We make warehouse packaging machines and sell them through dealers. Many of their customers wrap 20 to 100 pallets a day in different corners of a hall and have no room for a fixed wrapping station. They need a self-propelled pallet stretch wrapper: a battery vehicle that drives round a standing load by itself and winds film onto it.

One person leads it by hand to the load, fixes the film's end and presses start. It works among people on smooth, dry, dusty indoor floors. It must stop before any hard part at its front reaches a person, stop its descending film carriage on a foot, and not fall over in an emergency stop. EN 415-6 applies. Dealers repair it on site with hand tools and trade spares.

| Need | Target or limit |
|---|---|
| Yearly volume | 300 |
| Loads | 600 x 600 to 1,200 x 1,000 mm |
| Film on the load | from 60 mm or lower up to 2,000 mm above the floor |
| Film reel | 500 mm wide, 250 mm across, 76 mm core, 16 kg |
| Film pull | adjustable up to 120 N |
| Speed | 60 m/min round the load, 4 m/min up and down |
| Clear lane round the load | 1,400 mm at most |
| Overall height | passes a 3,000 mm door |
| Mass | 450 kg at most, for a van's tail lift |
| Steering by hand | 80 N at most |
| Supply | 24 V, as in the dealers' other trucks; 3 h at 700 W; recharged from 230 V within 12 h |
| Transport | fork tines up to 100 x 35 mm |
| Factory cost | 5,000 euros at most |

# The design

**What the machine has to withstand**

The film is 500 mm wide, so wrapping from 60 to 2,000 mm needs at least 1,440 mm of lift. Film pull, rolling drag and the emergency stop set the drive. A tall mast with a reel at its top sets the balance.

**Finding the way round a load**

1. *A feeler steers the front wheels.* A steering motor would need distance sensors and a safe controller as well, at more cost. Instead, a 300 mm wheel on an arm rolls along the load and turns the front yoke. A spring swings the yoke toward the load, up to 34 degrees right. With 582 mm between kingpin and rear axle, the turning radius is 582 / tan 34 = 863 mm. The flank then runs at 863 - 345 = 518 mm, outside a 600 mm pallet's half diagonal of 424 mm.

2. *The spring is a compromise.* Its lever shortens as the wheels turn left, so the torque is 44 N m at the right lock, at most 50 on the way and 5 at the left lock. Straight ahead the feeler stands 0.424 m in front of the kingpin and presses sideways with 47 / 0.424 = 111 N. The lowered tiller's grip is 0.71 m from the kingpin, so holding the wheels against the spring takes up to 71 N. A bolt and barrel nut set the force, and a damper slows the swing inward. The 25 mm kingpin turns in two 6205 bearings.

3. *The carriage hangs behind the body.* Running straight, the machine takes 855 mm from its centre to the load and 347 mm to the other flank: 1,202 mm. A carriage on the outer side, at least 252 mm wide, would make that 1,454 mm and miss the lane. On the load side it would foul the pallet's corners.

**Keeping the nose down**

4. *Two steel blocks in the nose.* With the reel at the top, film pull lifts the nose with 143 x 2.0 = 286 N m. The axle's full peak, 100 N m / 0.125 m = 800 N, would add 800 x 0.64 = 512 N m, and the estimated holding moment is only 570 N m. So the traction driver's peak current is set to half, for 400 N and 256 N m. That makes 542 N m, even if all the traction went into speeding up. The two 34 kg blocks, about 0.54 m ahead of the axle, give 360 N m of the holding moment, so without them the nose would rise. Two deck ribs end in skids that meet the floor at 5 degrees, unless the carriage is low and touches first. Heavier blocks would eat into the margin below the mass limit.

**Driving and stopping**

5. *One bought differential axle drives both rear wheels,* which carry about three quarters of the weight. Film pull of 143 N and 2 % rolling drag on 400 kg (80 N) need 223 N. The axle gives 34 / 0.125 = 272 N. At 3,000 rpm and 1:30, 250 mm wheels run at 79 m/min.

6. *A bowed plastic hoop is the bumper.* Foam that crushes to 40 % would have to be 500 mm deep for the same travel. The hoop gives about 300 mm before the yoke. Its ends are clamped to sprung posts that press switches. The brake gives 6 x 30 / 0.125 = 1,440 N. From the axle's full 79 m/min, 20 mm to trip, 46 mm of delay and 220 mm of braking would make about 285 mm at 366 kg with reel, or 305 mm at 404 kg, which is more than the hoop has. So the controller holds the speed to 60 m/min, where 404 kg stop in 20 + 35 + 140 = 195 mm. With the reel at the top, though, braking leaves only 2,980 - 1,440 x 0.64 / 0.582 = 1,400 N on the rear tyres, so they skid and lengthen the stop: gripping would take a friction coefficient of 1,440 / 1,400 = 1.03.

7. *Two stop channels,* each with a force-guided relay, drop the parking brake, both drivers' enable and the contactor.

**Lifting the film**

8. *A fixed mast.* Its top is at 2,490 mm and its lifting eye at 2,535 mm, so it passes the door without a telescope. It is a 200 x 140 mm channel folded from 4 mm steel. Stopping 60 kg at 3.9 m/s2, 1.7 m up, gives about 400 N m, under 10 MPa. Four acetal sliders guide the slide inside it.

9. *A worm gearmotor and 08B chain.* The worm locks itself and saves a brake. Carriage, slide and reel weigh an estimated 600 N; the drive is rated for 1,100 N, or 1,100 x 0.0305 = 34 N m at the 15-tooth sprocket. It lifts at 5 m/min over 1,700 mm.

10. *A powder brake on a rubber-covered roller sets the film pull* from the keypad: 5 / 0.035 = 143 N. With the film stretched by half after the roller, the heat is 143 x 1.0 / 1.5 = 95 W. The brake takes 150 W in forced air, so a fan in a bulkhead blows on its fins.

11. *A plate under the carriage* lifts 13 mm against two switches when it meets a foot. They stop the descent but leave the way up free. The plate reaches further out than the carriage's base, whose outline would leave up to 69 mm of the reel's rim bare.

**Energy**

12. *Two 12 V, 110 Ah gel blocks* hold 2,640 Wh; the duty takes 700 x 3 = 2,100 Wh. Two 85 Ah blocks would hold only 2,040 Wh. They stand low, between the fork pockets. The 12 A charger puts back 88 Ah in 7.3 h, plus the final phase.

**How the pieces are made at 300 a year**

- Chassis, yoke, mast and carriage: laser-cut and folded, mostly of welded steel, then powder coated. Threads sit in thick plate, bar or clinch nuts.
- Shell, lid and hood: vacuum-formed ABS. Injection tools would not pay back. The shapes need draft (2.5 degrees on the shell, 4 on the hood) and round edges.
- Counterweights: flame-cut from 150 mm plate, one shape for both sides.
- Kingpin, axles and roller ends: turned bar with bearing shoulders.
- Bumper band: PP sheet, bowed hot over a form.
- Sliders: milled acetal. Grip cap: sintered nylon.
- Bought: drive axle, gearmotor, wheels, bearings, chain, damper, film brake, fan, drivers, charger, switches and sensors.

**Cables**

- The carriage's cable hangs in an energy chain inside the mast. Lift and lamp leads run in guides on the mast's web.
- The grip's lead passes through the tiller, with a slack loop at the pivot.
- Two leads cross the lid's hinge in slack bows.
- Plugs on the relay board differ wherever a swap could do damage.

**Assembly and service**

1. Weld and coat the chassis; bolt on counterweights, drive axle, rear wheels and bumper posts.
2. Build the yoke with wheels and feeler on a bench, then fit it from below. Add lever, damper and the slack spring, and draw the spring up.
3. Build the mast lying down, raise it by its eye and bolt it to the deck.
4. Hang the carriage on two dowels and fasten it with four screws.
5. Fit electrics, batteries, shell with lid, tiller and bumper band.

The lid opens 110 degrees over the electrics, once the tiller is lowered. The chain is tightened by a bolt that is reached from under the deck.

**Check against the brief**

- Loads: 600 mm pallet cleared by calculation; all sizes to be tested.
- Film height: 52 to 2,252 mm at the roller; to be tested on the load, since stretched film narrows. At the bottom it may lose only 8 mm, or the reel must sit lower; the idlers, which start at 77 mm, must reach below its edge.
- Reel: core met, the cones are 74 mm for 76 mm; radius met, with 127 mm to the hood for 125; width missed, since the 500 mm film hangs 25 mm below the 483 mm idlers, which must be lengthened.
- Film pull: met by calculation, 143 N for 120.
- Speed: met, held to 60 m/min of the axle's 79; lift 5 m/min for 4.
- Lane: 1,202 mm running straight, about 1,225 round corners; to be tested.
- Height: met, 2,535 of 3,000 mm.
- Mass: estimated at 350 to 390 kg; to be weighed.
- Hand steering: to be tested; the spring takes 71 N, and the tyres' friction comes on top. Above 9 N of it, the spring must be weakened.
- Supply: 24 V met; recharging within 12 h not shown until losses and the final phase are added to the 7.3 h; 3 h to be tested, since lead-acid blocks give less than their rated charge when emptied that fast. Below 88 Ah at that rate, larger ones are needed.
- Fork tines: 100 x 35 mm fits the 126 x 42 mm pockets. The centre of mass lies near the rear tine, so lifting is to be tested, with the reel off; if it tips, the nose needs more weight.
- Stopping before a person: missed at the feeler, whose wheel runs beside the bumper, up to 29 mm ahead of it when driving straight and 403 mm at the left lock, and trips no switch. Its steel arm, bare between hoop and wheel, can strike a shin as well. A sprung bumper must run ahead of both wheel and arm, wired into both stop channels and with travel for the whole stop; how that clears the load has to be worked out. At the hoop, not shown: at 60 m/min 404 kg need 195 mm of about 300 if the rear tyres grip, but with the reel at the top they skid. That stop has to be worked out for a dusty floor and tested; if 300 mm is too little, the speed must drop.
- Foot under the carriage: to be tested. The plate reaches 128 mm from the reel's axis and so covers the rim, at 125 mm, all round. A foot at the outer edge tilts the plate, though, and moves the nearer switch by only 13 x 186 / 414 = 6 mm; whether that trips it has to be tested; if not, a third switch must sit by the reel.
- Not falling over: to be tested. A hard stop in reverse can lift the nose onto the skids, so reversing is held to 20 m/min. Film pull on top of peak traction takes 542 of an estimated 570 N m, with the traction driver's peak current halved. It is halved at every height, since nothing tells the driver where the carriage stands, and starts are slower for it. Weighing must confirm the 570, or the blocks must grow.
- EN 415-6: to be assessed.
- Dust: to be tested; the brake's fan has no filter, and the bearings must be sealed ones.
- Repair on site: to be tried; the pressed bearings need a puller.
- Cost: not costed. Unpowered steering, the bought axle, formed covers and shared counterweight serve it.

**What can still strike a person**

The model that follows still has the bare feeler, and its stop at the hoop is not shown with the reel at the top. Both hold up its release.

design.py (build123d, millimetres) builds the pieces and their assembly, and ends with product, the parts list, where each made piece names the folder of its shop programs. Part 1 of 5:

FILE: design.py
"""Self-propelled pallet stretch wrapper: a battery vehicle that circles a pallet and winds film onto it.

The origin is on the floor under the middle of the rear axle; -x is forward and -y the keypad side.
"""
import functools
import math

from build123d import *


# Chassis
HALF = 340                                # half width over the skirts
DECK_Z, DECK_T = 256, 10
TOP = DECK_Z + DECK_T
SKIRT_T, SKIRT_X, CLEARANCE = 5, (-505, -131), 20
POCKET_W, POCKET_H, POCKET_T, POCKET_R = 132, 45, 3, 7
POCKET_X = (-539, -227)                   # front faces of the two fork pockets
POCKET_Z = DECK_Z - POCKET_H
BAY_X = (POCKET_X[0] + POCKET_W, POCKET_X[1])   # battery bay between the pockets
TRAY_T, TRAY_R, TRAY_END = 5, 6, -135
DECK_RIB_T, DECK_RIB_Y, DECK_RIB_H = 8, 89, 48   # two ribs carry the mast's overhang
SKID_X, SKID_Z = (230, 275), 25           # their tails meet the floor when the robot rears by 5 degrees
RAIL_X, RAIL_H, RAIL_T = (-497, 24), 26, 5
SHELL_SCREW_X, SHELL_SCREW_Z = [-487 + 167 * k for k in range(4)], 280
BATTERY = (173, 330, 220)                 # 12 V 110 Ah block, BCI group 31, with 3 of room to each side
BATTERY_X, BATTERY_GAP, POLE_X, POLE_Y, POLE_H = sum(BAY_X) / 2, 4, 50, 125, 16
BATTERY_Y = (BATTERY[1] + BATTERY_GAP) / 2
BATTERY_MAT_T, BATTERY_PAD = 4, (150, 30, 20)   # the mat lifts the blocks clear of the tray's bend and keeps them from sliding; the straps press foam pads on them
BATTERY_Z = CLEARANCE + TRAY_T + BATTERY_MAT_T
STRAP_Y, STRAP_X = BATTERY_Y, (BAY_X[0] - 16, BAY_X[1] + 16)
GROMMET_D, ROOF_GROMMET_D = 20, 16
FRONT_CABLE_HOLES = [(-662, 0), (-580, -235), (-580, 235)]
REAR_CABLE_HOLE = (118, 195)
# Two blocks in the nose balance mast, carriage and reel, and keep the steered wheels loaded with the reel at the top
WEIGHT_T, WEIGHT_BOLTS = 150, [(-610, 168), (-556, 280)]
WEIGHT_RIM = [(-440, 134, 8), (-440, 315, 8), (-528, 315, 40), (-582, 283, 30), (-603, 255, 6), (-560, 255, 19), (-560, 215, 19), (-625, 215, 6), (-642, 170, 60), (-648, 134, 15)]
WEIGHT_TOP = TOP + WEIGHT_T

# Wheels and drive axle
REAR_D, FRONT_D, TYRE_W = 250, 200, 50
REAR_Y, FRONT_Y = 313, 110                # middles of the treads
AXLE_Z, SHAFT_D = REAR_D / 2, 25
SEAT, SEAT_Y, HANGER_T, SADDLE_T, SADDLE_PITCH = 50, 235, 20, 10, 76   # square seats of the axle
MOTOR_AT, MOTOR_D, PARKING_D = (118, 20), 110, 103   # traction motor from the axle's centre, and its brake

# Steering, in the yoke's frame: origin on the floor under the kingpin
KINGPIN_X = -582
RIGHT_LOCK, LEFT_LOCK = 34, 45            # the spring holds the yoke at the right lock; at the left one the upright tiller still clears the shell
YOKE_X, YOKE_Z, YOKE_W, YOKE_T, YOKE_TOP = (-172, 40), (76, 184), 64, 5, 8
CHANNEL_X, CHANNEL_Z, CHANNEL_T = (-229, -45), (62, 106), 4
CHANNEL_W = YOKE_W + 2 * CHANNEL_T
YOKE_CABLE_X = -80
HOUSING_D, HOUSING_FLANGE, HOUSING_T, HOUSING_PCD, HOUSING_PILOT = 66, 100, 12, 84, 58
KING_BEARING_Z, SLEEVE_L = TOP + 2, 53
LEVER_Z, LEVER_T, LEVER_HUB, LEVER_FLATS = KING_BEARING_Z + 2 * (15 + SLEEVE_L), 12, 52, 20
POST_D, POST_R, POST_L = 25, 65, 82       # steering stops under the deck
# The spring's lever shortens as the wheels turn left: 44 N m at the right lock, 47 straight ahead (66 N at the tiller's grip) and 5 at the left lock
LEVER_L, LEVER_ANGLE = 70, 57
STEERING_SPRING = dict(wire=8, outer=70, active_coils=15, free_length=218)   # 55 to 115 N at the feeler
SPRING_POST, SPRING_NECK = (28, 56), (18, 10)   # diameter and height
SPRING_RISE = SPRING_POST[1] - SPRING_NECK[1] / 2
# A tension bolt draws the spring up by a barrel nut and sets its force. With the nut at the bolt's end, the spring is slack and hooks on by hand
ANCHOR, ANCHOR_TURN, TENSION_BOLT_L = (-505, -274), 9, 100   # the nut's axis; the bolt points half way along the spring's swing, and its tail lies inside the coils
BARREL_D, BARREL_NECK, BARREL_HEAD, BOLT_DROP = 24, 16, 4, 14   # the bolt passes that far under the hook
ANCHOR_BACK, ANCHOR_T, ANCHOR_W, ANCHOR_FOOT = 26, 8, 48, 60   # from the nut's axis to the bracket's upright
ANCHOR_SCREWS = [(x, 24) for x in (-13, 13)]
# A damper lets the yoke swing in at 1.3 rad/s at most, and the rubber on its rod is the right lock
DAMPER_R, DAMPER_ANGLE, DAMPER_ANCHOR = 105, 32, (-455, -263)
DAMPER_D, DAMPER_ROD, DAMPER_EYE, DAMPER_END, DAMPER_CLOSED, DAMPER_STROKE = 22, 8, 12, 22, 235, 150
DAMPER_POST, DAMPER_NECK = (20, 22.4), (12, 12.4)
BUMP_D, BUMP_L = 28, 28                   # at the right lock the tube stands 3 deep in it
BACKSTOP = 5                              # the steel post on the right is met only if that rubber is lost
# The corner sensor measures its gap to a cam on the lever's tail, and so the steering angle
SENSOR_ANGLE, SENSOR_R, CAM_GAP, CAM_FALL, CAM_SWING = 269, 53, 1.5, 0.1, (-10, 45)   # the gap at the right lock, and its growth to a degree

# Tiller
TILLER_PIVOT, TILLER_FOLD = (-193, 88), 60
TILLER_W, TILLER_H, TILLER_WALL = 50, 25, 2
TILLER_HEADING, TILLER_TOE, TILLER_FOOT, TILLER_R, TILLER_BEND, TILLER_END = 106, 16, 45, 632, 77, 14
HEAD_L, HEAD_W, HEAD_H, HEAD_WALL, HEAD_DROP = 105, 80, 50, 3, 6
HEAD_AT = 68                              # from the end of the bend to the head
LOOP_D, LOOP_R, LOOP_REACH, LOOP_AT = 20, 85, 150, 78
BOSS_D, BOSS_L, PIN_D, CROSS_PIN_D = 20, YOKE_W - 2.4, 12, 8
STOP_PAD = (46, 22, 6)                    # the upright tiller's stop
HEEL_T, HEEL_Y, HEEL_ROOT, HEEL_TIP = 5, 19, 40, (60, 76)   # the lowered tiller's two heels meet the yoke's top that far behind the pivot
STOP_BOLT_Z, TILLER_HOOK, TILLER_ANCHOR = 174, (-160, 138), (-14, 138)
TILLER_SPRING = dict(wire=3.4, outer=24, active_coils=30, free_length=134)   # little more than lifts the lowered tiller, so that it comes gently to its stop

# Feeler
ARM_W, ARM_H, ARM_WALL, ARM_Z = 50, 30, 2, 178
ARM_ROOT, ARM_ANGLE, ARM_REACH, ARM_TIP = (-120, 52), 115, 720, 35   # the flank passes the corners of a Euro pallet by 88
ARM_RISE, ARM_CRANK, ARM_R, ARM_LEVEL = 74, 36, 90, 285
BLOCK_W, BLOCK_H = 45, 25
ARM_BOLTS, ARM_SEAT_T, ARM_SLEEVE_D = (20, 55, 90), 8, 14
RIB_L, RIB_H, RIB_T, RIB_Y = 100, 47, 6, (-16, 22)   # under the arm's seat
FEELER_D, FEELER_W, FEELER_FLOOR, FEELER_RANGE = 300, 100, 70, (20, 130)
FEELER_PIN_D, FEELER_CAP_D, FEELER_CAP_L = 24, 27, 46

# Bumper
BAND_Z, BAND_T, BAND_R, BAND_CENTRE, BAND_END = (48, 148), 8, 329, -790, -511
CLAMP_W, CLAMP_T, CLAMP_SCREW_Z = 37, 3, (-39, -11, 11, 39)
BUMPER_Z, SKIRT_SCREWS = sum(BAND_Z) / 2, [(-491, 46), (-451, 46)]
# Each end of the band is clamped to a post that turns in two bushes. A push anywhere spreads the hoop, and a post's lever presses its switch
BUMPER_POST, BUMPER_POST_Z, BUMPER_SWING = 20, (29, 193), 5
BUMPER_PIVOT = (BAND_END - CLAMP_W / 2, BAND_R - BUMPER_POST / 2)
PIVOT_PIN, PIVOT_PIN_DEPTH, PIVOT_HOLE, BUMPER_T = (10, 20), 13, 12, 6
BUMPER_FLOOR, BUMPER_LUG_Z, BUMPER_LEVER_Y = BUMPER_POST_Z[0] - 1, BUMPER_POST_Z[1] + 2, BAND_R - BUMPER_T
SWITCH_X, SWITCH_Y, SWITCH_H, PLUNGER_Z, PLUNGER_TRAVEL = -435, BUMPER_LEVER_Y - 10, 20, 13, 9   # the switch's face, from which its plunger stands out
BUMPER_STOP, BUMPER_STOP_R = (8, 24), 60  # a dowel ends the lever's swing
BUMPER_SPRING, BUMPER_SPRING_L = dict(wire=1.4, outer=12, active_coils=7, free_length=30), 22   # the band trips at about 65 N

# Mast and lift
MAST_X, MAST_D, MAST_W, MAST_T, MAST_LIP, MAST_TOP = 135, 140, 200, 4, 43, 2490
FOOT_T = 10
MAST_Z = TOP + FOOT_T
FOOT_BOLTS = [(x, s * y) for x, y in ((105, 70), (160, 124), (215, 124)) for s in (-1, 1)]
HEAD_PLATE_T, HEAD_FLANGE, HEAD_SCREWS = 6, 50, [(y, MAST_TOP - 30) for y in (-75, 75)]
EYE_X, LAMP_Z = 161, 1968                 # the eye lifts the mast alone; a fork truck lifts the robot
CAP_Z, CAP_R, CAP_T, CAP_LEG, CAP_SLANT = (2060, 2478), 98, 1.5, 6, 27
CAP_SCREW_Y, CAP_FLANGE, DRIVER_HOLE = 28, 30, 11
MAST_SLOTS, MAST_SLOT, MAST_SIDE_HOLE = [28 * k for k in range(-2, 3)], (16, 4), (150, 2445)   # a row of slots under the cap, and a hole high in each side
STROKE, LIFTED = 1700, 155
PITCH, TEETH, LINKS = 12.7, 15, 340       # 08B-1 roller chain
PITCH_R = PITCH / 2 / math.sin(math.pi / TEETH)
CHAIN_X, CHAIN_SPAN = 185, (LINKS - TEETH) / 2 * PITCH
SPROCKET_Z = 2392
IDLER_Z = SPROCKET_Z - CHAIN_SPAN
GEARBOX_BOLTS = [(y, z) for y in (-26.5, 26.5) for z in (-26.5, 26.5)]   # PCD 75
DRAW_BOLT_X = 167
SLIDE_Z, SLIDE_H, SLIDE_W, SLIDE_T, SLIDE_X = 311 + LIFTED, 224, 110, 6, (150, 289)
CHEEK_H, CHEEK_NECK, CHEEK_HEAD = 400, 200, 262   # height of the slide's cheeks, and their rear edges above its plate
SLIDER_H, SLIDER_Z, SLIDER_PITCH, SLIDER_FLOOR = 40, (25, CHEEK_H - 25), 60, 8
SLIDER_PLAY, SHIM_T = (1, 0.5), 1         # at each end and each side; the shims are chosen to suit the mast
SLIDER_L, SLIDER_T = MAST_D - 2 * MAST_T - 2 * SLIDER_PLAY[0], (MAST_W - SLIDE_W) / 2 - MAST_T - SLIDER_PLAY[1] - SHIM_T
SLIDE_BOLTS = [(y, z) for y in (-35, 25) for z in (20, SLIDE_H - 20)]   # a driver reaches them from behind, past the rollers
SLIDE_DOWEL, SLIDE_DOWELS = (8, 16), [(-5, z) for z in (45, SLIDE_H - 45)]   # the carriage hangs on them while it is screwed on
COMB_Z, COMB_T = IDLER_Z + 34.5 * PITCH, 6   # middle tooth of the chain anchor; it stands above the slide's plate, in reach from behind
KEEPER_L, KEEPER_BAR, KEEPER_WALL, KEEPER_FOOT = 44, 25, 3, 9
KEEPER_X, KEEPER_Y, KEEPER_CLEAR = -8.5, PITCH_R - 9.2, 9   # its corner, and its room for the chain's pins, from the chain's plane
KEEPER_SCREWS = [(KEEPER_Y + KEEPER_BAR - KEEPER_FOOT / 2, z) for z in (-14, 14)]
SENSOR_Y, FLAG_Z = -40, (25, SLIDE_H - 25)
SENSOR_Z = (SLIDE_Z - LIFTED + FLAG_Z[0], SLIDE_Z - LIFTED + FLAG_Z[1] + STROKE)
MAST_CABLE_HOLES = [(32, 305), (10, 2120)]   # the upper one lies between the chain's runs, out of the keeper's way
CABLE_GUIDE_Z, CABLE_GUIDE_Y = (800, 1250, 1700, 2030), (-18, 41)
# The carriage's cable hangs in an energy chain behind the roller chain, from an arm in the mast to a tab on the slide
CARRIER_X, CARRIER_R, CARRIER_LINK, CARRIER_END_SCREWS = 235, 28, (20, 15), (28, 40)
CARRIER_ENDS = [(-23.5, 1370), (-23.5 + 2 * CARRIER_R, SLIDE_Z + 210)]
GUARD_X, GUARD_W, GUARD_LEG, GUARD_T = 273, 94, 35, 3   # it leaves two slots of 10 for the slide, 80 from the chain
GUARD_SCREW_Y, GUARD_SCREW_Z, GUARD_FLAT = 10, (MAST_Z + 18, MAST_TOP - 36), 80
BUFFERS = [(205, -64), (205, 64)]
TOP_STOPS = [(y, SLIDE_Z - LIFTED + STROKE + SLIDER_Z[1] + SLIDER_H / 2 + 6.5) for y in (-82, 82)]

# Film carriage
BASE_Z, BASE_T, WALL_H, WALL_T, SIDE_T, ROOF_T = 36 + LIFTED, 6, 553, 3, 2, 6
FLOOR_Z = BASE_Z + BASE_T
ROOF_Z = FLOOR_Z + WALL_H
CARRIAGE_X, CARRIAGE_Y = (SLIDE_X[1], 648), (-25, 227)
WALL_Y, WALL_ENDS = (-17, 219), (512, 430)
SIDE_SCREW = (385, ROOF_Z - 14)
CARRIAGE_POSTS, CARRIAGE_POST_D = [(634, -6), (318, 4), (350, 192)], 20
# The film runs from the reel past the first idler, round the brake roller and the second idler, and off the third. Each gap on its way takes a finger.
IDLERS, IDLER_D, IDLER_GAP = [(580, -3), (520, 54), (615, 192)], 35, 6
ROLLER_AT, ROLLER_D, CORE_D, CORE_WALL = (600, 75), 70, 60, 3
CUP_D, CUP_H, CUP_PCD, CUP_SPIGOT, ROLLER_GAP = 68, 18, 54, 36, 4
PLUG_D, PLUG_L, PLUG_TIGHT, COLLAR_T, STUB_COLLAR = 55, 15, 0.05, 3, 3   # the roller's ends are pressed up to their collars into bored seats
CORE_Z = STUB_COLLAR + COLLAR_T           # above the carriage's floor
CORE_L = WALL_H - CORE_Z - COLLAR_T - ROLLER_GAP - CUP_H
COVER_L, BRAKE_FLATS, BRAKE_FLATS_L = CORE_L + 4, 12, 30   # the rubber begins 6 under the film's edge
REEL_AT, SPINDLE_D, SPINDLE_L, CONE_H, CORE_FIT = (520, -160), 20, 387, 44, 74   # 74 enters the reel's 76 core
REEL_BASE_H, LINING = 124, (60, 96, 3)   # the reel's weight on the lining keeps the film taut ahead of the brake roller
HOOD_X, HOOD_Y, HOOD_Z, HOOD_T, HOOD_DRAFT, HOOD_R, HOOD_EDGE = (282, 657), (-33, 235), (ROOF_Z + 2, ROOF_Z + 80), 3, 4, 36, 16
HOOD_SCREW_X, HOOD_SCREW_Z = (340, 486), ROOF_Z + ROOF_T + 18
PHOTOCELL_AT, PHOTOCELL_H = (420, 202), 34
ROOF_CABLE_HOLE, WALL_CABLE_HOLE, ROOF_TERMINALS = (335, 60), (SLIDE_W / 2 - SLIDE_T / 2, ROOF_Z - 18), (395, 110)
# A fan in a bulkhead draws air through slots in the roof and blows it over the brake's fins and out of the hood's back
FAN_X, FAN_H, FAN_S, FAN_T, FAN_PITCH, FAN_BORE, FAN_HUB = 468, 38, 60, 25, 50, 57, 31
BULKHEAD_T, BULKHEAD_FOOT, BULKHEAD_GAP, BULKHEAD_CABLE_HOLE = 3, 20, 1.5, (138, 45)
AIR_SLOT, AIR_SLOTS = (70, 8), [(405, 18 + 15 * k) for k in range(5)]
VENT_D, VENTS = 11, [(ROLLER_AT[1] + 18 * k, 26 + 18 * row) for k in range(-3, 6) for row in range(2)]
# A plate hangs under the carriage on three posts; a foot lifts it against two switches, which stop the descent
FOOT_PLATE_T, FOOT_TRAVEL, FOOT_POST_D = 3, 13, 7.1
FOOT_REACH = 128                          # from the reel's axis, past the reel's rim at 125
FOOT_POSTS, FOOT_SWITCHES = [(310, -38), (622, -42), (470, 198)], [(470, 12), (400, 130)]

# Body skin: the shell's inner face. Each flank is (reach from the crown, fullness, height at which it starts to curve).
CROWN, SKIN_Z, SKIN_DRAFT = (-165, -55, 826), 140, 2.5
NOSE, TAIL, LEFT, RIGHT = (545, 2.36, SKIN_Z), (432, 3.25, SKIN_Z), (292, 3.7, 300), (402, 2.3, 300)
SHELL_T, LID_GAP, LID_T, BLEND = 3, 1, 3, 7
LID_IN, LID_OUT = SHELL_T + LID_GAP, SHELL_T + LID_GAP + LID_T
NOSE_Z, SILL_Z, TAIL_Z, ARCH_R = 205, 261, 150, 136
MAST_GAP, NOTCH_Z = 4, 680                # round the mast, and the height up to which its notch is cut from behind
LID_X, LID_MIDDLE, LID_LAP = (-547, 100), -200, 16
LID_FOOT, LID_TILT = (-340, 437), 25      # the lid's near and far edges lie in one plane, which rises from there
LID_EDGE = [(-487, -3, 52), (28, -3, 40), (45, 112, 300), (LID_X[1], 222, 200), (LID_X[1], 700), (LID_X[0], 700), (LID_X[0], 165, 500)]   # seen square to that plane
GRIP_NOTCH = (72, 38, 36)                 # half width, top and radius of the finger notch, seen likewise
SCOOP_AT, SCOOP_LEAN, SCOOP_SLOPE = (-334, 420), 13, 32
SCOOP = [(-68, -40), (68, -40), (50, 156, 44), (-50, 156, 44)]
SHELL_SCOOP = [*SCOOP[:2], (26, 420, 20), (-26, 420, 20)]   # on the shell's tool it runs out upward, within the lid's opening, and so draws
LOCK_Y = 102
PANEL_W, PANEL_H, PANEL_T, PANEL_SLOPE, PANEL_EDGE, SEAT_SLOPE = 310, 234, 2, 40, (-313, 650), 42
DISH_AT, DISH, DISH_SLOPE = (-170, 15, 803), (300, 84), 30
HINGE_X, HINGE_SPAN, HINGE_Z, HINGE_HOLE, HINGE_PITCH, HINGE_LEAF, HINGE_PIN = -175, 170, 688, 22, 70, 2.5, 5
DOUBLER_T, DOUBLER_GLUE = 5, 0.15         # plates bonded inside lid and shell with acrylic adhesive spread the hinges' torque
LID_DOUBLER_R, LID_DOUBLER = 375, [(-55, -140, 10), (55, -140, 10), (138, 7, 5), (-138, 7, 5)]   # it narrows where the crown grows round
SHELL_DOUBLER_R, SHELL_DOUBLER = 465, [(-140, -30, 10), (140, -30, 10), (140, 130, 10), (-140, 130, 10)]
LID_SWING = 110                           # past centre, so that the lid's weight keeps it open
FLANK_Z, FLANK_TURNS = 400, (104, 111)    # key switch and mains inlet on the far flank

# Keypad, from the middle of the panel's lower edge
PANEL_SCREWS = [(x, y) for x in (-133, 133) for y in (28, 208)]
START_AT, STOP_AT = (-16, 57), (33, 57)
LARGE_KEYS = [(-23, 102 + 33 * k) for k in range(4)]
SMALL_KEYS = [(x, 98 + 40 * k) for k in range(3) for x in (15, 33)]
DIGITS = [(11, 118), (26, 118), (26, 158), (26, 198)]
KEY_W, SMALL_KEY_D, DIGIT_W, DIGIT_H = 22, 9, 13, 19
FOIL_T, KEY_SUNK = 0.2, 0.1               # a polyester foil covers keys and digits, which end just under it; its glue is left off round each key
GASKET_X, GASKET_Y, GASKET_W, GASKET_T, PANEL_LIFT = (-124, 124), (20, 234), 7, 1.5, 1   # foam round the lid's opening, squeezed down to four washers
BOARD_X, BOARD_Y, BOARD_T, BOARD_GAP = (-105, 105), (84, 218), 1.6, 8
KEY_H = BOARD_GAP + PANEL_T - KEY_SUNK
BOARD_SCREWS = [(x, y) for x in (-98, -48, 56, 98) for y in (91, 211)]
HARNESS_SOCKET, START_SOCKET, SOCKET_H = (92, 150), (-80, 110), 10
PANEL_CUTOUT = (228, 144, 334)            # width, near and far edge as the lid's edge is seen

# Electrics plate under the lid. Each unit is (x, y, length, width, height, terminals).
PLATE_X, PLATE_HALF, PLATE_H, PLATE_T = (-190, 82), 225, 26, 4
PLATE_Z = TOP + PLATE_H
PLATE_SCREWS = [(x, s * (PLATE_HALF + 14)) for x in (-160, 10) for s in (-1, 1)]
FUSE, CONTACTOR = (-130, -190, 80, 28, 24, 2), (-130, -130, 56, 48, 60, 6)
ISOLATOR, CONTROL_FUSE = (35, -85, 50, 50, 45, 2), (30, -30, 40, 18, 20, 2)
TRACTION, LIFT_DRIVER, CHARGER = (-95, -45, 140, 80, 40, 4), (-95, 50, 140, 80, 40, 4), (-65, 160, 200, 105, 60, 4)
# The relay board holds both channels of the stop circuit and fans the lid's harness out. Each socket is (x, y, series, ways), from the board's middle
RELAY_AT, RELAY_SIZE, RELAY_GAP = (2, -166), (144, 84), 6
RELAY_SCREWS = [(x, y) for x in (-67, 0, 67) for y in (-37, 37)]
# Only leads with the same pin-out share a plug: the three sensors', and the two bumper switches'.
SOCKETS = {"lid": (-33, 33, "XH", 20), "buttons": (19, 33, "XH", 8), "carriage": (46, 33, "XH", 7),
           "lift": (-54, 21, "XH", 5), "traction": (-34, 21, "XH", 6), "parking": (-17, 21, "Micro-Fit", 2),
           "corner": (-3, 21, "XH", 3), "bottom": (12, 21, "XH", 3), "top": (27, 21, "XH", 3), "grip": (47, 21, "PH", 6),
           "key": (-41, -33, "VH", 3), "charger": (-28, -33, "XH", 2), "lamp": (-15, -33, "PH", 2), "contactor": (15, -33, "Micro-Fit", 4),
           "left bumper": (32, -33, "XH", 4), "right bumper": (49, -33, "XH", 4), "supply": (-54, -32, "VH", 2)}
# JST XH, PH and VH, and Molex Micro-Fit 3.0: pitch, length beyond the outer pins, depth, and height with the plug
SERIES = {"XH": (2.5, 4.9, 5.8, SOCKET_H), "PH": (2, 3.9, 4.5, 8), "VH": (3.96, 3.9, 8.5, 16.5), "Micro-Fit": (3, 6.65, 5.8, 17.6)}

X, Y, Z = Vector(1, 0, 0), Vector(0, 1, 0), Vector(0, 0, 1)
SIDES = (-1, 1)
THREAD_PITCH = {3: 0.5, 4: 0.7, 5: 0.8, 6: 1, 8: 1.25, 10: 1.5, 12: 1.75}
TIGHT = 0.01                              # interference of a pressed bearing ring
BEARINGS = {6001: (12, 17.1, 28, 8), 6004: (20, 27, 42, 12), 6203: (17, 24.4, 40, 12), 6205: (25, 33.6, 52, 15)}   # bore, inner ring, outside, width


# ---------------------------------------------------------------- sketches and features

def sin(degrees):
    return math.sin(math.radians(degrees))


def cos(degrees):
    return math.cos(math.radians(degrees))


def tan(degrees):
    return math.tan(math.radians(degrees))


def polar(radius, degrees):
    return radius * cos(degrees), radius * sin(degrees)


def circle_of(pcd, count, start=0):
    return [polar(pcd / 2, start + 360 * k / count) for k in range(count)]


def at(origin, z=Z, x=None):
    """A place whose z axis points along z."""
    return Location(Plane(Vector(origin), x_dir=x, z_dir=Vector(z)))


def line(points, close=True):
    """A wire through (x, y) or (x, y, corner radius)."""
    corners = []
    for k, point in enumerate(points):
        here = Vector(*point[:2])
        if len(point) == 2 or not point[2]:
            corners.append([here])
            continue
        back, ahead = ((Vector(*points[(k + step) % len(points)][:2]) - here).normalized() for step in (-1, 1))
        half = back.get_angle(ahead) / 2
        corners.append([here + back * point[2] / tan(half), here + (back + ahead).normalized() * point[2] * (1 / sin(half) - 1), here + ahead * point[2] / tan(half)])
    edges = []
    for k, corner in enumerate(corners):
        if len(corner) == 3:
            edges.append(Edge.make_three_point_arc(*corner))
        following = corners[(k + 1) % len(corners)][0]
        if (close or k + 1 < len(corners)) and (following - corner[-1]).length > 1e-6:
            edges.append(Edge.make_line(corner[-1], following))
    return Wire(edges)


def outline(points, plane=Plane.XY):
    """A sketch with that rim, facing along the plane's normal."""
    area = sum(a[0] * b[1] - a[1] * b[0] for a, b in zip(points, [*points[1:], points[0]]))
    return plane * Face(line(points if area > 0 else points[::-1]))


def oblong(xs, ys, radius=0, plane=Plane.XY):
    return outline([(xs[0], ys[0], radius), (xs[1], ys[0], radius), (xs[1], ys[1], radius), (xs[0], ys[1], radius)], plane)


def both(half):
    return -half, half


def mirrored(points):
    """The points, and their images across the x axis on the way back."""
    return [*points, *((x, -y, *radius) for x, y, *radius in reversed(points))]


def inset(points, by):
    """A counter-clockwise outline drawn in by a distance."""
    moved = []
    for before, (x, y, *radius), after in zip([points[-1], *points], points, [*points[1:], points[0]]):
        a, b = (Vector(x, y) - Vector(*before[:2])).normalized(), (Vector(*after[:2]) - Vector(x, y)).normalized()
        shift = Z.cross(a + b) * by / (1 + a.dot(b))
        moved.append((x + shift.X, y + shift.Y, *(r + by if a.cross(b).Z < 0 else r - by for r in radius)))
    return moved


def folded(points, thickness, plane, radius=None):
    """The section of a folded sheet: the points lie on one face, and the metal is on their left."""
    radius = radius or thickness
    ways = [(Vector(*b) - Vector(*a)).normalized() for a, b in zip(points, points[1:])]
    near, far = [], []
    for point, a, b in zip(points, [ways[0], *ways], [*ways, ways[-1]]):
        other = Vector(*point) + Z.cross(a + b) * thickness / (1 + a.dot(b))
        turn = a.cross(b).Z
        radii = (0, 0) if abs(turn) < 1e-9 else (radius + thickness, radius) if turn > 0 else (radius, radius + thickness)
        near.append((*point, radii[0]))
        far.append((other.X, other.Y, radii[1]))
    return outline(near + far[::-1], plane)


def turned(points):
    """The half section of a round piece, through (diameter, z) or (diameter, z, chamfer)."""
    flat = [Vector(p[0] / 2, p[1]) for p in points]
    rim = []
    for k, (point, here) in enumerate(zip(points, flat)):
        cuts = [here + (flat[(k + step) % len(flat)] - here).normalized() * point[2] for step in (-1, 1)] if len(point) > 2 else [here]
        rim += [(c.X, c.Y) for c in cuts]
    return outline(rim, Plane.XZ)


def tube_section(width, height, wall, plane):
    return oblong(both(width / 2), both(height / 2), 2 * wall, plane) - oblong(both(width / 2 - wall), both(height / 2 - wall), wall, plane)


def holes(diameter, spots, plane=Plane.XY, depth=3000):
    """Holes that reach that far to each side of the plane."""
    with Locations(plane), Locations(*spots):
        Hole(diameter / 2, depth)


def tap_drill_depth(size, depth):
    return depth + 3 * THREAD_PITCH[size]


def blind_threads(size, depth, *places):
    """Tapped blind holes that go down -z of each place, with their drill's point."""
    core, drilled = size - THREAD_PITCH[size], tap_drill_depth(size, depth)
    for place in places:
        revolve(place * turned([(0, 0), (size, 0), (size, -depth), (core, -depth), (core, -drilled), (0, -drilled - core / 2 / tan(59))]), Axis(place), mode=Mode.SUBTRACT)


def both_ends(length):
    return at((0, 0, length)), at((0, 0, 0), -Z)


def flats(across, zs):
    """Two flats, square to y."""
    for s in SIDES:
        extrude(oblong(both(20), sorted((s * across / 2, s * 20)), plane=Plane.XY.offset(zs[0])), zs[1] - zs[0], mode=Mode.SUBTRACT)


def plate(points, thickness, *drilled):
    """A flat piece with its holes, each given as (diameter, spots)."""
    with BuildPart() as part:
        extrude(outline(points), thickness)
        for diameter, spots in drilled:
            holes(diameter, spots)
    return part.part


def corners(xs, ys, radius=2):
    return [(xs[0], ys[0], radius), (xs[1], ys[0], radius), (xs[1], ys[1], radius), (xs[0], ys[1], radius)]


def block(length, width, height):
    return plate(corners(both(length / 2), both(width / 2), 0), height)


def round_piece(points):
    with BuildPart() as part:
        revolve(turned(points), Axis.Z)
    return part.part


def ring(bore, outside, length, edge=0.5):
    return round_piece([(bore, 0, edge), (outside, 0, edge), (outside, length, edge), (bore, length, edge)] if edge else [(bore, 0), (outside, 0), (outside, length), (bore, length)])


def bar(diameter, length, thread=0, depth=0):
    """A round bar, tapped at both ends if a thread is given."""
    with BuildPart() as part:
        extrude(Face(Wire.make_circle(diameter / 2)), length)
        if thread:
            blind_threads(thread, depth, *both_ends(length))
    return part.part


# ---------------------------------------------------------------- shell, lid and keypad

def flank(shape, z):
    """How far the skin reaches from the crown at height z."""
    reach, fullness, start = shape
    rise = max(z - start, 0) / (CROWN[2] - start)
    return reach * (1 - rise ** fullness) ** (1 / fullness) - (z - SKIN_Z) * tan(SKIN_DRAFT)


def skin_point(z, turn):
    """A level section has straight sides and bowed ends, and grows rounder toward the crown."""
    rise = ((z - SKIN_Z) / (CROWN[2] - SKIN_Z)) ** 2
    straight, fullness = 0.54 - 0.3 * rise ** 1.5, 3.2 - 0.4 * rise
    nose, tail, left, right = (flank(shape, z) for shape in (NOSE, TAIL, LEFT, RIGHT))
    end = max(abs(cos(turn)) - straight, 0) / (1 - straight)
    across = math.copysign(math.sqrt(1 - end ** fullness), sin(turn))
    return Vector(CROWN[0] + (tail - nose) / 2 + (tail + nose) / 2 * cos(turn), CROWN[1] + (right - left) / 2 + (right + left) / 2 * across, z)


def skin_normal(z, turn):
    return (skin_point(z, turn + 0.05) - skin_point(z, turn - 0.05)).cross(skin_point(z + 0.05, turn) - skin_point(z - 0.05, turn)).normalized()


@functools.cache
def skin(out):
    """The body as one solid, grown by out."""
    turns, sections = [k * 5 for k in range(72)], []
    for row in range(25):
        z = SKIN_Z - 10 + (CROWN[2] - SKIN_Z + 7) * sin(row * 3.5) / sin(84)
        normals = [skin_normal(z, turn) for turn in turns]
        lift = out * sum(n.Z for n in normals) / len(turns)
        points = [skin_point(z, turn) + Vector(n.X, n.Y) * (out - lift * n.Z) / (1 - n.Z ** 2) + Z * lift for turn, n in zip(turns, normals)]
        sections.append(Wire([Edge.make_spline(points, periodic=True, parameters=list(range(len(turns) + 1)))]))
    return Solid.make_loft(sections)


def leaning(origin, slope):
    """A plane that rises from the keypad side at that slope."""
    return Plane(origin, x_dir=X, z_dir=(0, -sin(slope), cos(slope)))


def recess(body, floor, points, slope, out, depth):
    """The body with a blended hollow, for the face that lies out above the floor."""
    low = inset(points, out * tan(slope / 2))
    hollow = Solid.make_loft([floor.offset(out) * line(low), floor.offset(out + depth) * line(inset(low, -depth / tan(slope)))], ruled=True)
    with BuildPart(mode=Mode.PRIVATE) as part:
        add(body)
        add(hollow.fillet(BLEND + LID_OUT - out, hollow.faces().sort_by(Axis(floor.origin, floor.z_dir))[0].edges()), mode=Mode.SUBTRACT)
        fillet(creases(part.part, body), BLEND + out)
    return part.part


def creases(shape, before):
    """The sharp edges that the shape has and the one before had not."""
    old = [edge @ 0.5 for edge in before.edges()]
    sharp = []
    for edge in shape.edges():
        normals = [face.normal_at(edge @ 0.5) for face in shape.faces() if any(edge.is_same(own) for own in face.edges())]
        if len(normals) == 2 and normals[0].get_angle(normals[1]) > 8 and all((edge @ 0.5 - spot).length > 0.01 for spot in old):
            sharp.append(edge)
    return sharp


def hinge_seat(way):
    """The plane of the skin under a leaf's screws, with y away from the lid: -1 on the lid, 1 on the shell."""
    z = HINGE_Z - way * HINGE_HOLE * skin_normal(HINGE_Z, 90).Y
    return Plane((HINGE_X, skin_point(z, 90).Y, z), x_dir=X, z_dir=skin_normal(z, 90))


def side_seat(s, x):
    """The shell's inner face at one of its screws."""
    return Plane((x, CROWN[1] + s * flank(RIGHT if s > 0 else LEFT, SHELL_SCREW_Z), SHELL_SCREW_Z), x_dir=-s * X, z_dir=(0, s * cos(SKIN_DRAFT), sin(SKIN_DRAFT)))


def flank_seat(turn):
    """The shell's outer face at the key switch or the mains inlet."""
    return Plane(skin_point(FLANK_Z, turn), z_dir=skin_normal(FLANK_Z, turn)).offset(SHELL_T)


PANEL = leaning((LID_MIDDLE, *PANEL_EDGE), PANEL_SLOPE)
SCOOP_FLOOR = leaning((LID_MIDDLE, *SCOOP_AT), 90 - SCOOP_LEAN)
NEAR_VIEW = leaning((0, *LID_FOOT), LID_TILT)
FAR_VIEW = Plane((0, skin_point(HINGE_Z, 90).Y, HINGE_Z), x_dir=X, z_dir=skin_normal(HINGE_Z, 90))
MAST_NOTCH = corners((MAST_X - MAST_GAP, 400), both(MAST_W / 2 + MAST_GAP), 7)
HINGE_SCREWS = [(hinge + x, 0) for hinge in both(HINGE_SPAN / 2) for x in both(HINGE_PITCH / 2)]
SILL_X = POCKET_X[0] - 8
KEYPAD_OPENING = corners([LID_MIDDLE + x for x in both(PANEL_CUTOUT[0] / 2)], PANEL_CUTOUT[1:], 7)
SIDE_EDGE = [(SILL_X, 100), (ARCH_R + 4, 100), (ARCH_R - 2, SILL_Z, ARCH_R - 4), (SILL_X, SILL_Z, 7)]


def with_notch(points, half, top, radius):
    """The near edge of the lid or of its opening, with an arch in the middle."""
    low = points[0][1]
    return [points[0], (LID_MIDDLE - half, low, 7), (LID_MIDDLE - half * 0.7, top, radius), (LID_MIDDLE + half * 0.7, top, radius), (LID_MIDDLE + half, low, 7), *points[1:]]


LID_NEAR_EDGE = with_notch(LID_EDGE, *GRIP_NOTCH)
OPENING_NEAR_EDGE = with_notch(inset(LID_EDGE, LID_LAP), GRIP_NOTCH[0] + 40, GRIP_NOTCH[1] + 5, 20)
OPENING_FAR_EDGE = [(LID_X[0] - 44, -900), (LID_X[1] + 44, -900), (LID_X[1] - 22, -22, 50), (0, -14, 100), (-380, -14, 200), (LID_X[0] + 22, -45, 50)]


def prism(points, plane, low, high):
    return Solid.extrude(outline(points, plane.offset(low)), plane.z_dir * (high - low))


@functools.cache
def shell_body(out):
    """The skin with the foot of the finger scoop."""
    return recess(skin(out), SCOOP_FLOOR, SHELL_SCOOP, SCOOP_SLOPE, out, 40)


@functools.cache
def lid_body(out):
    """The skin with the finger scoop, the keypad's seat and the dish in the crown."""
    seat = corners(both(PANEL_W / 2 + 5), (-70, PANEL_H + 5), 10)
    dish = corners(both(DISH[0] / 2), both(DISH[1] / 2), DISH[1] / 2 - 2)
    body = recess(skin(out), SCOOP_FLOOR, SCOOP, SCOOP_SLOPE, out, 40)
    body = recess(body, PANEL.offset(-PANEL_T - LID_OUT), seat, SEAT_SLOPE, out, 95)
    return recess(body, Plane(Vector(DISH_AT) - Z * LID_OUT), dish, DISH_SLOPE, out, 36)


def make_shell():
    with BuildPart() as part:
        add(shell_body(SHELL_T))
        add(shell_body(0), mode=Mode.SUBTRACT)
        add(prism(OPENING_NEAR_EDGE, NEAR_VIEW, -50, 400) & prism(OPENING_FAR_EDGE, FAR_VIEW, -700, 200), mode=Mode.SUBTRACT)
        extrude(oblong((-800, 400), both(400), plane=Plane.XY.offset(TAIL_Z)), -50, mode=Mode.SUBTRACT)
        extrude(oblong((-800, SILL_X + 5), both(400), plane=Plane.XY.offset(NOSE_Z)), -100, mode=Mode.SUBTRACT)
        extrude(outline(SIDE_EDGE, Plane.XZ), 400, both=True, mode=Mode.SUBTRACT)
        extrude(outline(MAST_NOTCH), 800, mode=Mode.SUBTRACT)
        for s in SIDES:
            for x in SHELL_SCREW_X:
                holes(6, [(0, 0)], side_seat(s, x), 10)
        holes(5.5, HINGE_SCREWS, hinge_seat(1), 10)
        for turn in FLANK_TURNS:
            holes(22.3, [(0, 0)], flank_seat(turn), 10)
    return part.part


LID_FLAT = NEAR_VIEW.location.inverse()   # the lid is drawn standing on its near and far edges


def make_lid():
    with BuildPart() as part:
        add(LID_FLAT * (lid_body(LID_OUT) & prism(LID_NEAR_EDGE, NEAR_VIEW, 0, 400)))
        add(LID_FLAT * lid_body(LID_IN), mode=Mode.SUBTRACT)
        extrude(outline(KEYPAD_OPENING), 400, mode=Mode.SUBTRACT)
        holes(4.5, PANEL_SCREWS, LID_FLAT * PANEL.location, 10)
        holes(19.5, [(0, LOCK_Y)], LID_FLAT * SCOOP_FLOOR.location, 10)
        holes(5.5, HINGE_SCREWS, LID_FLAT * hinge_seat(-1).location, 12)
    return part.part


def doubler(radius, rim):
    """A plate bowed to the inside of the skin, with the row of hinge screws along x."""
    with BuildPart(mode=Mode.PRIVATE) as form:
        extrude(Face(Wire.make_circle(radius, Plane((0, 0, -radius), x_dir=Y, z_dir=X))), HINGE_SPAN, both=True)
        extrude(outline(rim), radius / 2, both=True, mode=Mode.INTERSECT)
    with BuildPart() as part:
        add(Solid.thicken(form.faces().sort_by(Axis.Z)[-1], -DOUBLER_T))
        holes(5.5, HINGE_SCREWS)
    return part.part


def make_lid_doubler():
    return doubler(LID_DOUBLER_R, LID_DOUBLER)


def make_shell_doubler():
    return doubler(SHELL_DOUBLER_R, SHELL_DOUBLER)


def make_hinge_packer():
    return plate(corners(both(50), (-9, 9), 3), LID_OUT - SHELL_T, (5.5, [(x, 0) for x in both(HINGE_PITCH / 2)]))


PANEL_RIM = corners(both(PANEL_W / 2), (0, PANEL_H), 4)
PANEL_HOLES = [(4.5, PANEL_SCREWS), (22.3, [START_AT, STOP_AT])]   # 22 mm panel buttons


def make_keypad_foil():
    return plate(PANEL_RIM, FOIL_T, *PANEL_HOLES)


GASKET_RIM = corners(GASKET_X, GASKET_Y, GASKET_W + 5)


def make_keypad_gasket():
    with BuildPart() as part:
        extrude(outline(GASKET_RIM) - outline(inset(GASKET_RIM, GASKET_W)), GASKET_T)
    return part.part


def make_keypad_panel():
    with BuildPart() as part:
        extrude(outline(PANEL_RIM), PANEL_T)
        for size, spots in PANEL_HOLES:
            holes(size, spots)
        holes(SMALL_KEY_D + 1, SMALL_KEYS)
        holes(4.2, BOARD_SCREWS)           # M3 clinch standoffs
        with BuildSketch():
            with Locations(*LARGE_KEYS):
                RectangleRounded(KEY_W + 1, KEY_W + 1, 3)
            with Locations(*DIGITS[2:]):
                RectangleRounded(DIGIT_W + 2, DIGIT_H + 2, 1)
            with Locations(((DIGITS[0][0] + DIGITS[1][0]) / 2, DIGITS[0][1])):
                RectangleRounded(DIGITS[1][0] - DIGITS[0][0] + DIGIT_W + 2, DIGIT_H + 2, 1)
        extrude(amount=PANEL_T, mode=Mode.SUBTRACT)
    return part.part


def make_logic_board():
    return plate(corners(BOARD_X, BOARD_Y, 0), BOARD_T, (3.2, BOARD_SCREWS))


def make_relay_board():
    pins = [(x + SERIES[series][0] * (k - (ways - 1) / 2), y) for x, y, series, ways in SOCKETS.values() if series == "VH" for k in range(ways)]
    return plate(corners(*(both(size / 2) for size in RELAY_SIZE), 0), BOARD_T, (3.2, RELAY_SCREWS), (1.7, pins))


# ---------------------------------------------------------------- chassis

CORNER_SENSOR = Pos(KINGPIN_X, 0, TOP) * Rot(0, 0, SENSOR_ANGLE - RIGHT_LOCK) * Pos(SENSOR_R + 12, 0, 0)   # its bracket; x points away from the lever
BRACKET_SCREWS = [(22, -12), (22, 12)]
HOUSING_BOLTS = [(KINGPIN_X + x, y) for x, y in circle_of(HOUSING_PCD, 4, 45)]
POST_LEAD = math.degrees(math.asin((YOKE_W + POST_D) / 2 / POST_R))
STOP_POSTS = [(KINGPIN_X + x, y) for x, y in (polar(POST_R, 180 - RIGHT_LOCK - BACKSTOP - POST_LEAD), polar(POST_R, 180 + LEFT_LOCK + POST_LEAD))]
BLOCK_BOLTS = [(x, s * y) for s in SIDES for x, y in WEIGHT_BOLTS]
SPRING_BRACKET = Pos(*ANCHOR, WEIGHT_TOP) * Rot(0, 0, ANCHOR_TURN) * Pos(0, -ANCHOR_BACK, 0)   # y points along the tension bolt
ANCHOR_BOLTS = [SPRING_BRACKET * Pos(spot) for spot in ANCHOR_SCREWS]


def make_front_deck():
    rim = mirrored([(BAY_X[0], HALF), (-490, HALF), (POCKET_X[0], HALF - 8), (-620, 277, 100), (-660, 200, 100), (-686, 95, 100)])
    sensor = [tuple((CORNER_SENSOR * Pos(spot)).position)[:2] for spot in BRACKET_SCREWS]
    return plate(rim, DECK_T, (HOUSING_PILOT + 0.5, [(KINGPIN_X, 0)]), (8, HOUSING_BOLTS), (POST_D + 0.2, STOP_POSTS), (13, BLOCK_BOLTS),
                 (GROMMET_D, FRONT_CABLE_HOLES), (6, [(STRAP_X[0], y) for y in both(STRAP_Y)]), (5, sensor))


def make_rear_deck():
    tail = MAST_X + MAST_D + 5
    rim = mirrored([(BAY_X[1], HALF), (50, HALF), (135, 318, 100), (192, 272, 100), (230, 195, 100), (248, MAST_W / 2, 6), (tail, MAST_W / 2, 6)])
    return plate(rim, DECK_T, (10, FOOT_BOLTS), (6, [*PLATE_SCREWS, *((STRAP_X[1], y) for y in both(STRAP_Y))]), (GROMMET_D, [REAR_CABLE_HOLE]), (24, [(DRAW_BOLT_X, 0)]))


def make_skirt():
    front, rear = SKIRT_X
    rim = [(front, CLEARANCE, 2), (rear, CLEARANCE, 2), (rear, POCKET_Z), (BAY_X[1], POCKET_Z), (BAY_X[1], TOP), (BAY_X[0], TOP), (BAY_X[0], POCKET_Z),
           (POCKET_X[0], POCKET_Z), (POCKET_X[0], BAND_Z[1] + 4, 2), (front, BAND_Z[1] + 4)]
    return plate(rim, SKIRT_T, (6.6, SKIRT_SCREWS))


def make_fork_pocket():
    with BuildPart() as part:
        extrude(folded([(0, POCKET_H), (0, 0), (POCKET_W, 0), (POCKET_W, POCKET_H)], POCKET_T, Plane.XZ, POCKET_R), HALF, both=True)
    return part.part


def make_battery_tray():
    """Its front wall ends in the front pocket's bend, and its rear wall under the rear pocket."""
    front, bend = BAY_X[0] - TRAY_T, POCKET_R + POCKET_T
    top = POCKET_Z + bend - math.sqrt(bend ** 2 - (bend - TRAY_T) ** 2)
    with BuildPart() as part:
        extrude(folded([(front, top), (front, CLEARANCE), (TRAY_END, CLEARANCE), (TRAY_END, POCKET_Z)], TRAY_T, Plane.XZ, TRAY_R), HALF - SKIRT_T, both=True)
    return part.part


def make_deck_rib():
    """It runs from the tray under the pocket, over the motor and down to the tail skid."""
    pocket, low = POCKET_X[1] + POCKET_W, DECK_Z - DECK_RIB_H
    return plate([(TRAY_END, POCKET_Z - 40), (-70, POCKET_Z - 40, 40), (50, low, 100), (190, low, 30), (SKID_X[0], SKID_Z, 15), (SKID_X[1], SKID_Z, 15), (SKID_X[1], DECK_Z),
                  (pocket, DECK_Z), (pocket, POCKET_Z, POCKET_R + POCKET_T), (TRAY_END, POCKET_Z)], DECK_RIB_T)


def make_shell_rail():
    return plate(corners(RAIL_X, (0, RAIL_H)), RAIL_T, (5, [(x, SHELL_SCREW_Z - TOP - 0.2) for x in SHELL_SCREW_X]))


def make_battery_strap():
    return plate(corners((STRAP_X[0] - 12, STRAP_X[1] + 12), both(15), 4), 3, (6.6, [(x, 0) for x in STRAP_X]))


BATTERY_MAT_RIM = corners((BAY_X[0] + TRAY_R + 1, BAY_X[1] + 4), both(HALF - SKIRT_T - 5), 10)


def make_battery_mat():
    return plate(BATTERY_MAT_RIM, BATTERY_MAT_T)


def make_battery_pad():
    return plate(corners(both(BATTERY_PAD[0] / 2), both(BATTERY_PAD[1] / 2), 4), BATTERY_PAD[2])


def make_axle_hanger():
    gap, low = SEAT / 2 + 0.3, -SEAT / 2 + 1
    with BuildPart() as part:
        extrude(outline([(-52, low), (-gap, low), (-gap, SEAT / 2), (gap, SEAT / 2), (gap, low), (52, low), (52, DECK_Z - AXLE_Z), (-75, DECK_Z - AXLE_Z), (-52, 40, 30)]), HANGER_T)
        blind_threads(10, 24, *(at((x, low, HANGER_T / 2), -Y) for x in both(SADDLE_PITCH / 2)))
    return part.part

def make_axle_saddle():
    return plate(corners(both(55), both(17), 4), SADDLE_T, (11, [(x, 0) for x in both(SADDLE_PITCH / 2)]))


def make_stop_post():
    return bar(POST_D, POST_L)


def make_counterweight():
    """The right-hand block. Upside down it is the left-hand one, whose three small holes take the spring's bracket and the damper's post."""
    with BuildPart() as part:
        extrude(outline(WEIGHT_RIM), WEIGHT_T)
        for end in both_ends(WEIGHT_T):
            blind_threads(12, 24, *(Pos(spot) * end for spot in WEIGHT_BOLTS))
        blind_threads(8, 16, *(at((x, -y, 0), -Z) for x, y, *_ in (*(bolt.position for bolt in ANCHOR_BOLTS), DAMPER_ANCHOR)))
    return part.part


def necked_post(screw, post, neck):
    """A post on a screw, whose neck lies under the screw's washer."""
    (diameter, height), bore = post, screw + 0.5
    return round_piece([(bore, 0), (diameter, 0, 0.5), (diameter, height - neck[1], 0.5), (neck[0], height - neck[1]), (neck[0], height, 0.3), (bore, height)])


def make_spring_post():
    return necked_post(10, SPRING_POST, SPRING_NECK)


def make_damper_post():
    return necked_post(8, DAMPER_POST, DAMPER_NECK)


def make_spring_bracket():
    """The tension bolt passes its upright, and its foot lies under the spring."""
    with BuildPart() as part:
        extrude(folded([(-ANCHOR_T, SPRING_RISE - BOLT_DROP + 15), (-ANCHOR_T, 0), (ANCHOR_FOOT, 0)], ANCHOR_T, Plane.YZ, 1.5 * ANCHOR_T), ANCHOR_W / 2, both=True)
        holes(9, ANCHOR_SCREWS)
        holes(13, [(0, SPRING_RISE - BOLT_DROP)], Plane.XZ)
    return part.part


def make_barrel_nut():
    """The spring's hook swivels in its neck, whose middle is the origin."""
    half = SPRING_NECK[1] / 2
    bottom, top = -BOLT_DROP - BARREL_D / 2, half + BARREL_HEAD
    with BuildPart() as part:
        revolve(turned([(0, bottom), (BARREL_D, bottom, 0.5), (BARREL_D, -half), (BARREL_NECK, -half), (BARREL_NECK, half), (BARREL_D, half), (BARREL_D, top, 0.5), (0, top)]), Axis.Z)
        holes(12, [(0, -BOLT_DROP)], Plane.XZ)
    return part.part


def sensor_bracket(height, hole, screw):
    with BuildPart() as part:
        extrude(folded([(0, height + 18), (0, 0), (32, 0)], 3, Plane.XZ), 20, both=True)
        holes(screw + 0.5, BRACKET_SCREWS)
        holes(hole, [(0, height)], Plane.YZ)
    return part.part


def make_corner_sensor_bracket():
    return sensor_bracket(LEVER_Z + LEVER_T / 2 - TOP, 12.5, 5)


def unit_screws(unit):
    x, y, length = unit[:3]
    return [(x + s * (length / 2 + 7), y) for s in SIDES]


UNITS = (FUSE, CONTROL_FUSE, ISOLATOR, CONTACTOR, TRACTION, LIFT_DRIVER, CHARGER)
RELAY_POSTS = [(RELAY_AT[0] + x, RELAY_AT[1] + y) for x, y in RELAY_SCREWS]


def make_electrics_plate():
    foot = PLATE_HALF + 26
    with BuildPart() as part:
        section = folded([(-foot, 0), (-PLATE_HALF + PLATE_T, 0), (-PLATE_HALF + PLATE_T, PLATE_H - PLATE_T), (PLATE_HALF - PLATE_T, PLATE_H - PLATE_T), (PLATE_HALF - PLATE_T, 0), (foot, 0)], PLATE_T, Plane.YZ.offset(PLATE_X[0]))
        extrude(section, PLATE_X[1] - PLATE_X[0])
        holes(6.6, PLATE_SCREWS)
        holes(4, [spot for unit in UNITS for spot in unit_screws(unit)])
        holes(4.2, RELAY_POSTS)   # M3 clinch standoffs
    return part.part


# ---------------------------------------------------------------- bumper

def make_bumper_band():
    outer = BAND_R + BAND_T
    rim = [(BAND_END, outer), (BAND_CENTRE - outer, outer, outer), (BAND_CENTRE - outer, -outer, outer), (BAND_END, -outer),
           (BAND_END, -BAND_R), (BAND_CENTRE - BAND_R, -BAND_R, BAND_R), (BAND_CENTRE - BAND_R, BAND_R, BAND_R), (BAND_END, BAND_R)]
    with BuildPart() as part:
        extrude(outline(rim), (BAND_Z[1] - BAND_Z[0]) / 2, both=True)
        holes(6.6, [(BUMPER_PIVOT[0], z) for z in CLAMP_SCREW_Z], Plane.XZ)
    return part.part


def make_band_clamp():
    return plate(corners(both(CLAMP_W / 2), both(52)), CLAMP_T, (6.6, [(0, z) for z in CLAMP_SCREW_Z]))


def make_bumper_post():
    low, high = BUMPER_POST_Z
    diameter, drilled = PIVOT_PIN[0], PIVOT_PIN_DEPTH + 1.5
    with BuildPart() as part:
        extrude(oblong(both(BUMPER_POST / 2), both(BUMPER_POST / 2)), high - low)
        for end in both_ends(high - low):
            revolve(end * turned([(0, 0), (diameter, 0), (diameter, -PIVOT_PIN_DEPTH - 1), (diameter - 0.2, -PIVOT_PIN_DEPTH - 1), (diameter - 0.2, -drilled), (0, -drilled - (diameter - 0.2) / 2 / tan(59))]), Axis.Z, mode=Mode.SUBTRACT)
        holes(6, [(0, BUMPER_Z + z - low) for z in CLAMP_SCREW_Z], Plane.XZ)
    return part.part


def make_bumper_lever():
    """It lies on the bracket's leg, and the front skirt screw passes through it to carry the spring."""
    root, low = BUMPER_PIVOT[0] + BUMPER_POST / 2, BUMPER_FLOOR + BUMPER_T + 1
    return plate([(root, low), (SWITCH_X + 10, low, 3), (SWITCH_X + 10, low + 22, 6), (root, low + 50)], BUMPER_T, (8.5, SKIRT_SCREWS[:1]))


def make_bumper_lug():
    x, y = BUMPER_PIVOT
    return plate([(x - 14, y - 14, 12), (x + 24, y - 14, 12), (x + 24, HALF - SKIRT_T), (x - 14, HALF - SKIRT_T, 4)], BUMPER_T, (PIVOT_HOLE, [BUMPER_PIVOT]))


def along(start, heading, length, left=0):
    return start[0] + length * cos(heading) - left * sin(heading), start[1] + length * sin(heading) + left * cos(heading)


SWITCH_SCREWS = [(SWITCH_X + x, SWITCH_Y - 24) for x in both(10)]
BUMPER_STOP_AT = along(BUMPER_PIVOT, -BUMPER_SWING, BUMPER_STOP_R, BUMPER_LEVER_Y - BUMPER_PIVOT[1] - BUMPER_STOP[0] / 2)


def switch_bracket(s):
    """Its floor carries the post's lower bush, the stop and the switch; its leg is screwed to the skirt."""
    (x, y), wall, under = BUMPER_PIVOT, HALF - SKIRT_T, BUMPER_FLOOR - BUMPER_T
    leg, inner, relief = (SKIRT_X[0] + 3, SWITCH_X + 19), SWITCH_Y - 36, wall - 2 * BUMPER_T - 3
    nose = [(leg[0], inner), (leg[0], relief), (leg[0] - BUMPER_T, relief), (leg[0] - BUMPER_T, y + 14, 3), (x - 14, y + 14, 10), (x - 14, y - 14, 10)]
    with BuildPart() as part:
        extrude(folded([(s * inner, under), (s * wall, under), (s * wall, SKIRT_SCREWS[0][1] + 18)][::s], BUMPER_T, Plane.YZ.offset(leg[0])), leg[1] - leg[0])
        extrude(outline([(x, s * y, *radius) for x, y, *radius in nose], Plane.XY.offset(under)), BUMPER_T)
        holes(6, SKIRT_SCREWS, Plane.XZ)
        for size, spots in ((PIVOT_HOLE, [BUMPER_PIVOT]), (BUMPER_STOP[0], [BUMPER_STOP_AT]), (4, SWITCH_SCREWS)):
            holes(size, [(x, s * y) for x, y in spots])
    return part.part


def make_right_switch_bracket():
    return switch_bracket(1)


def make_left_switch_bracket():
    return switch_bracket(-1)
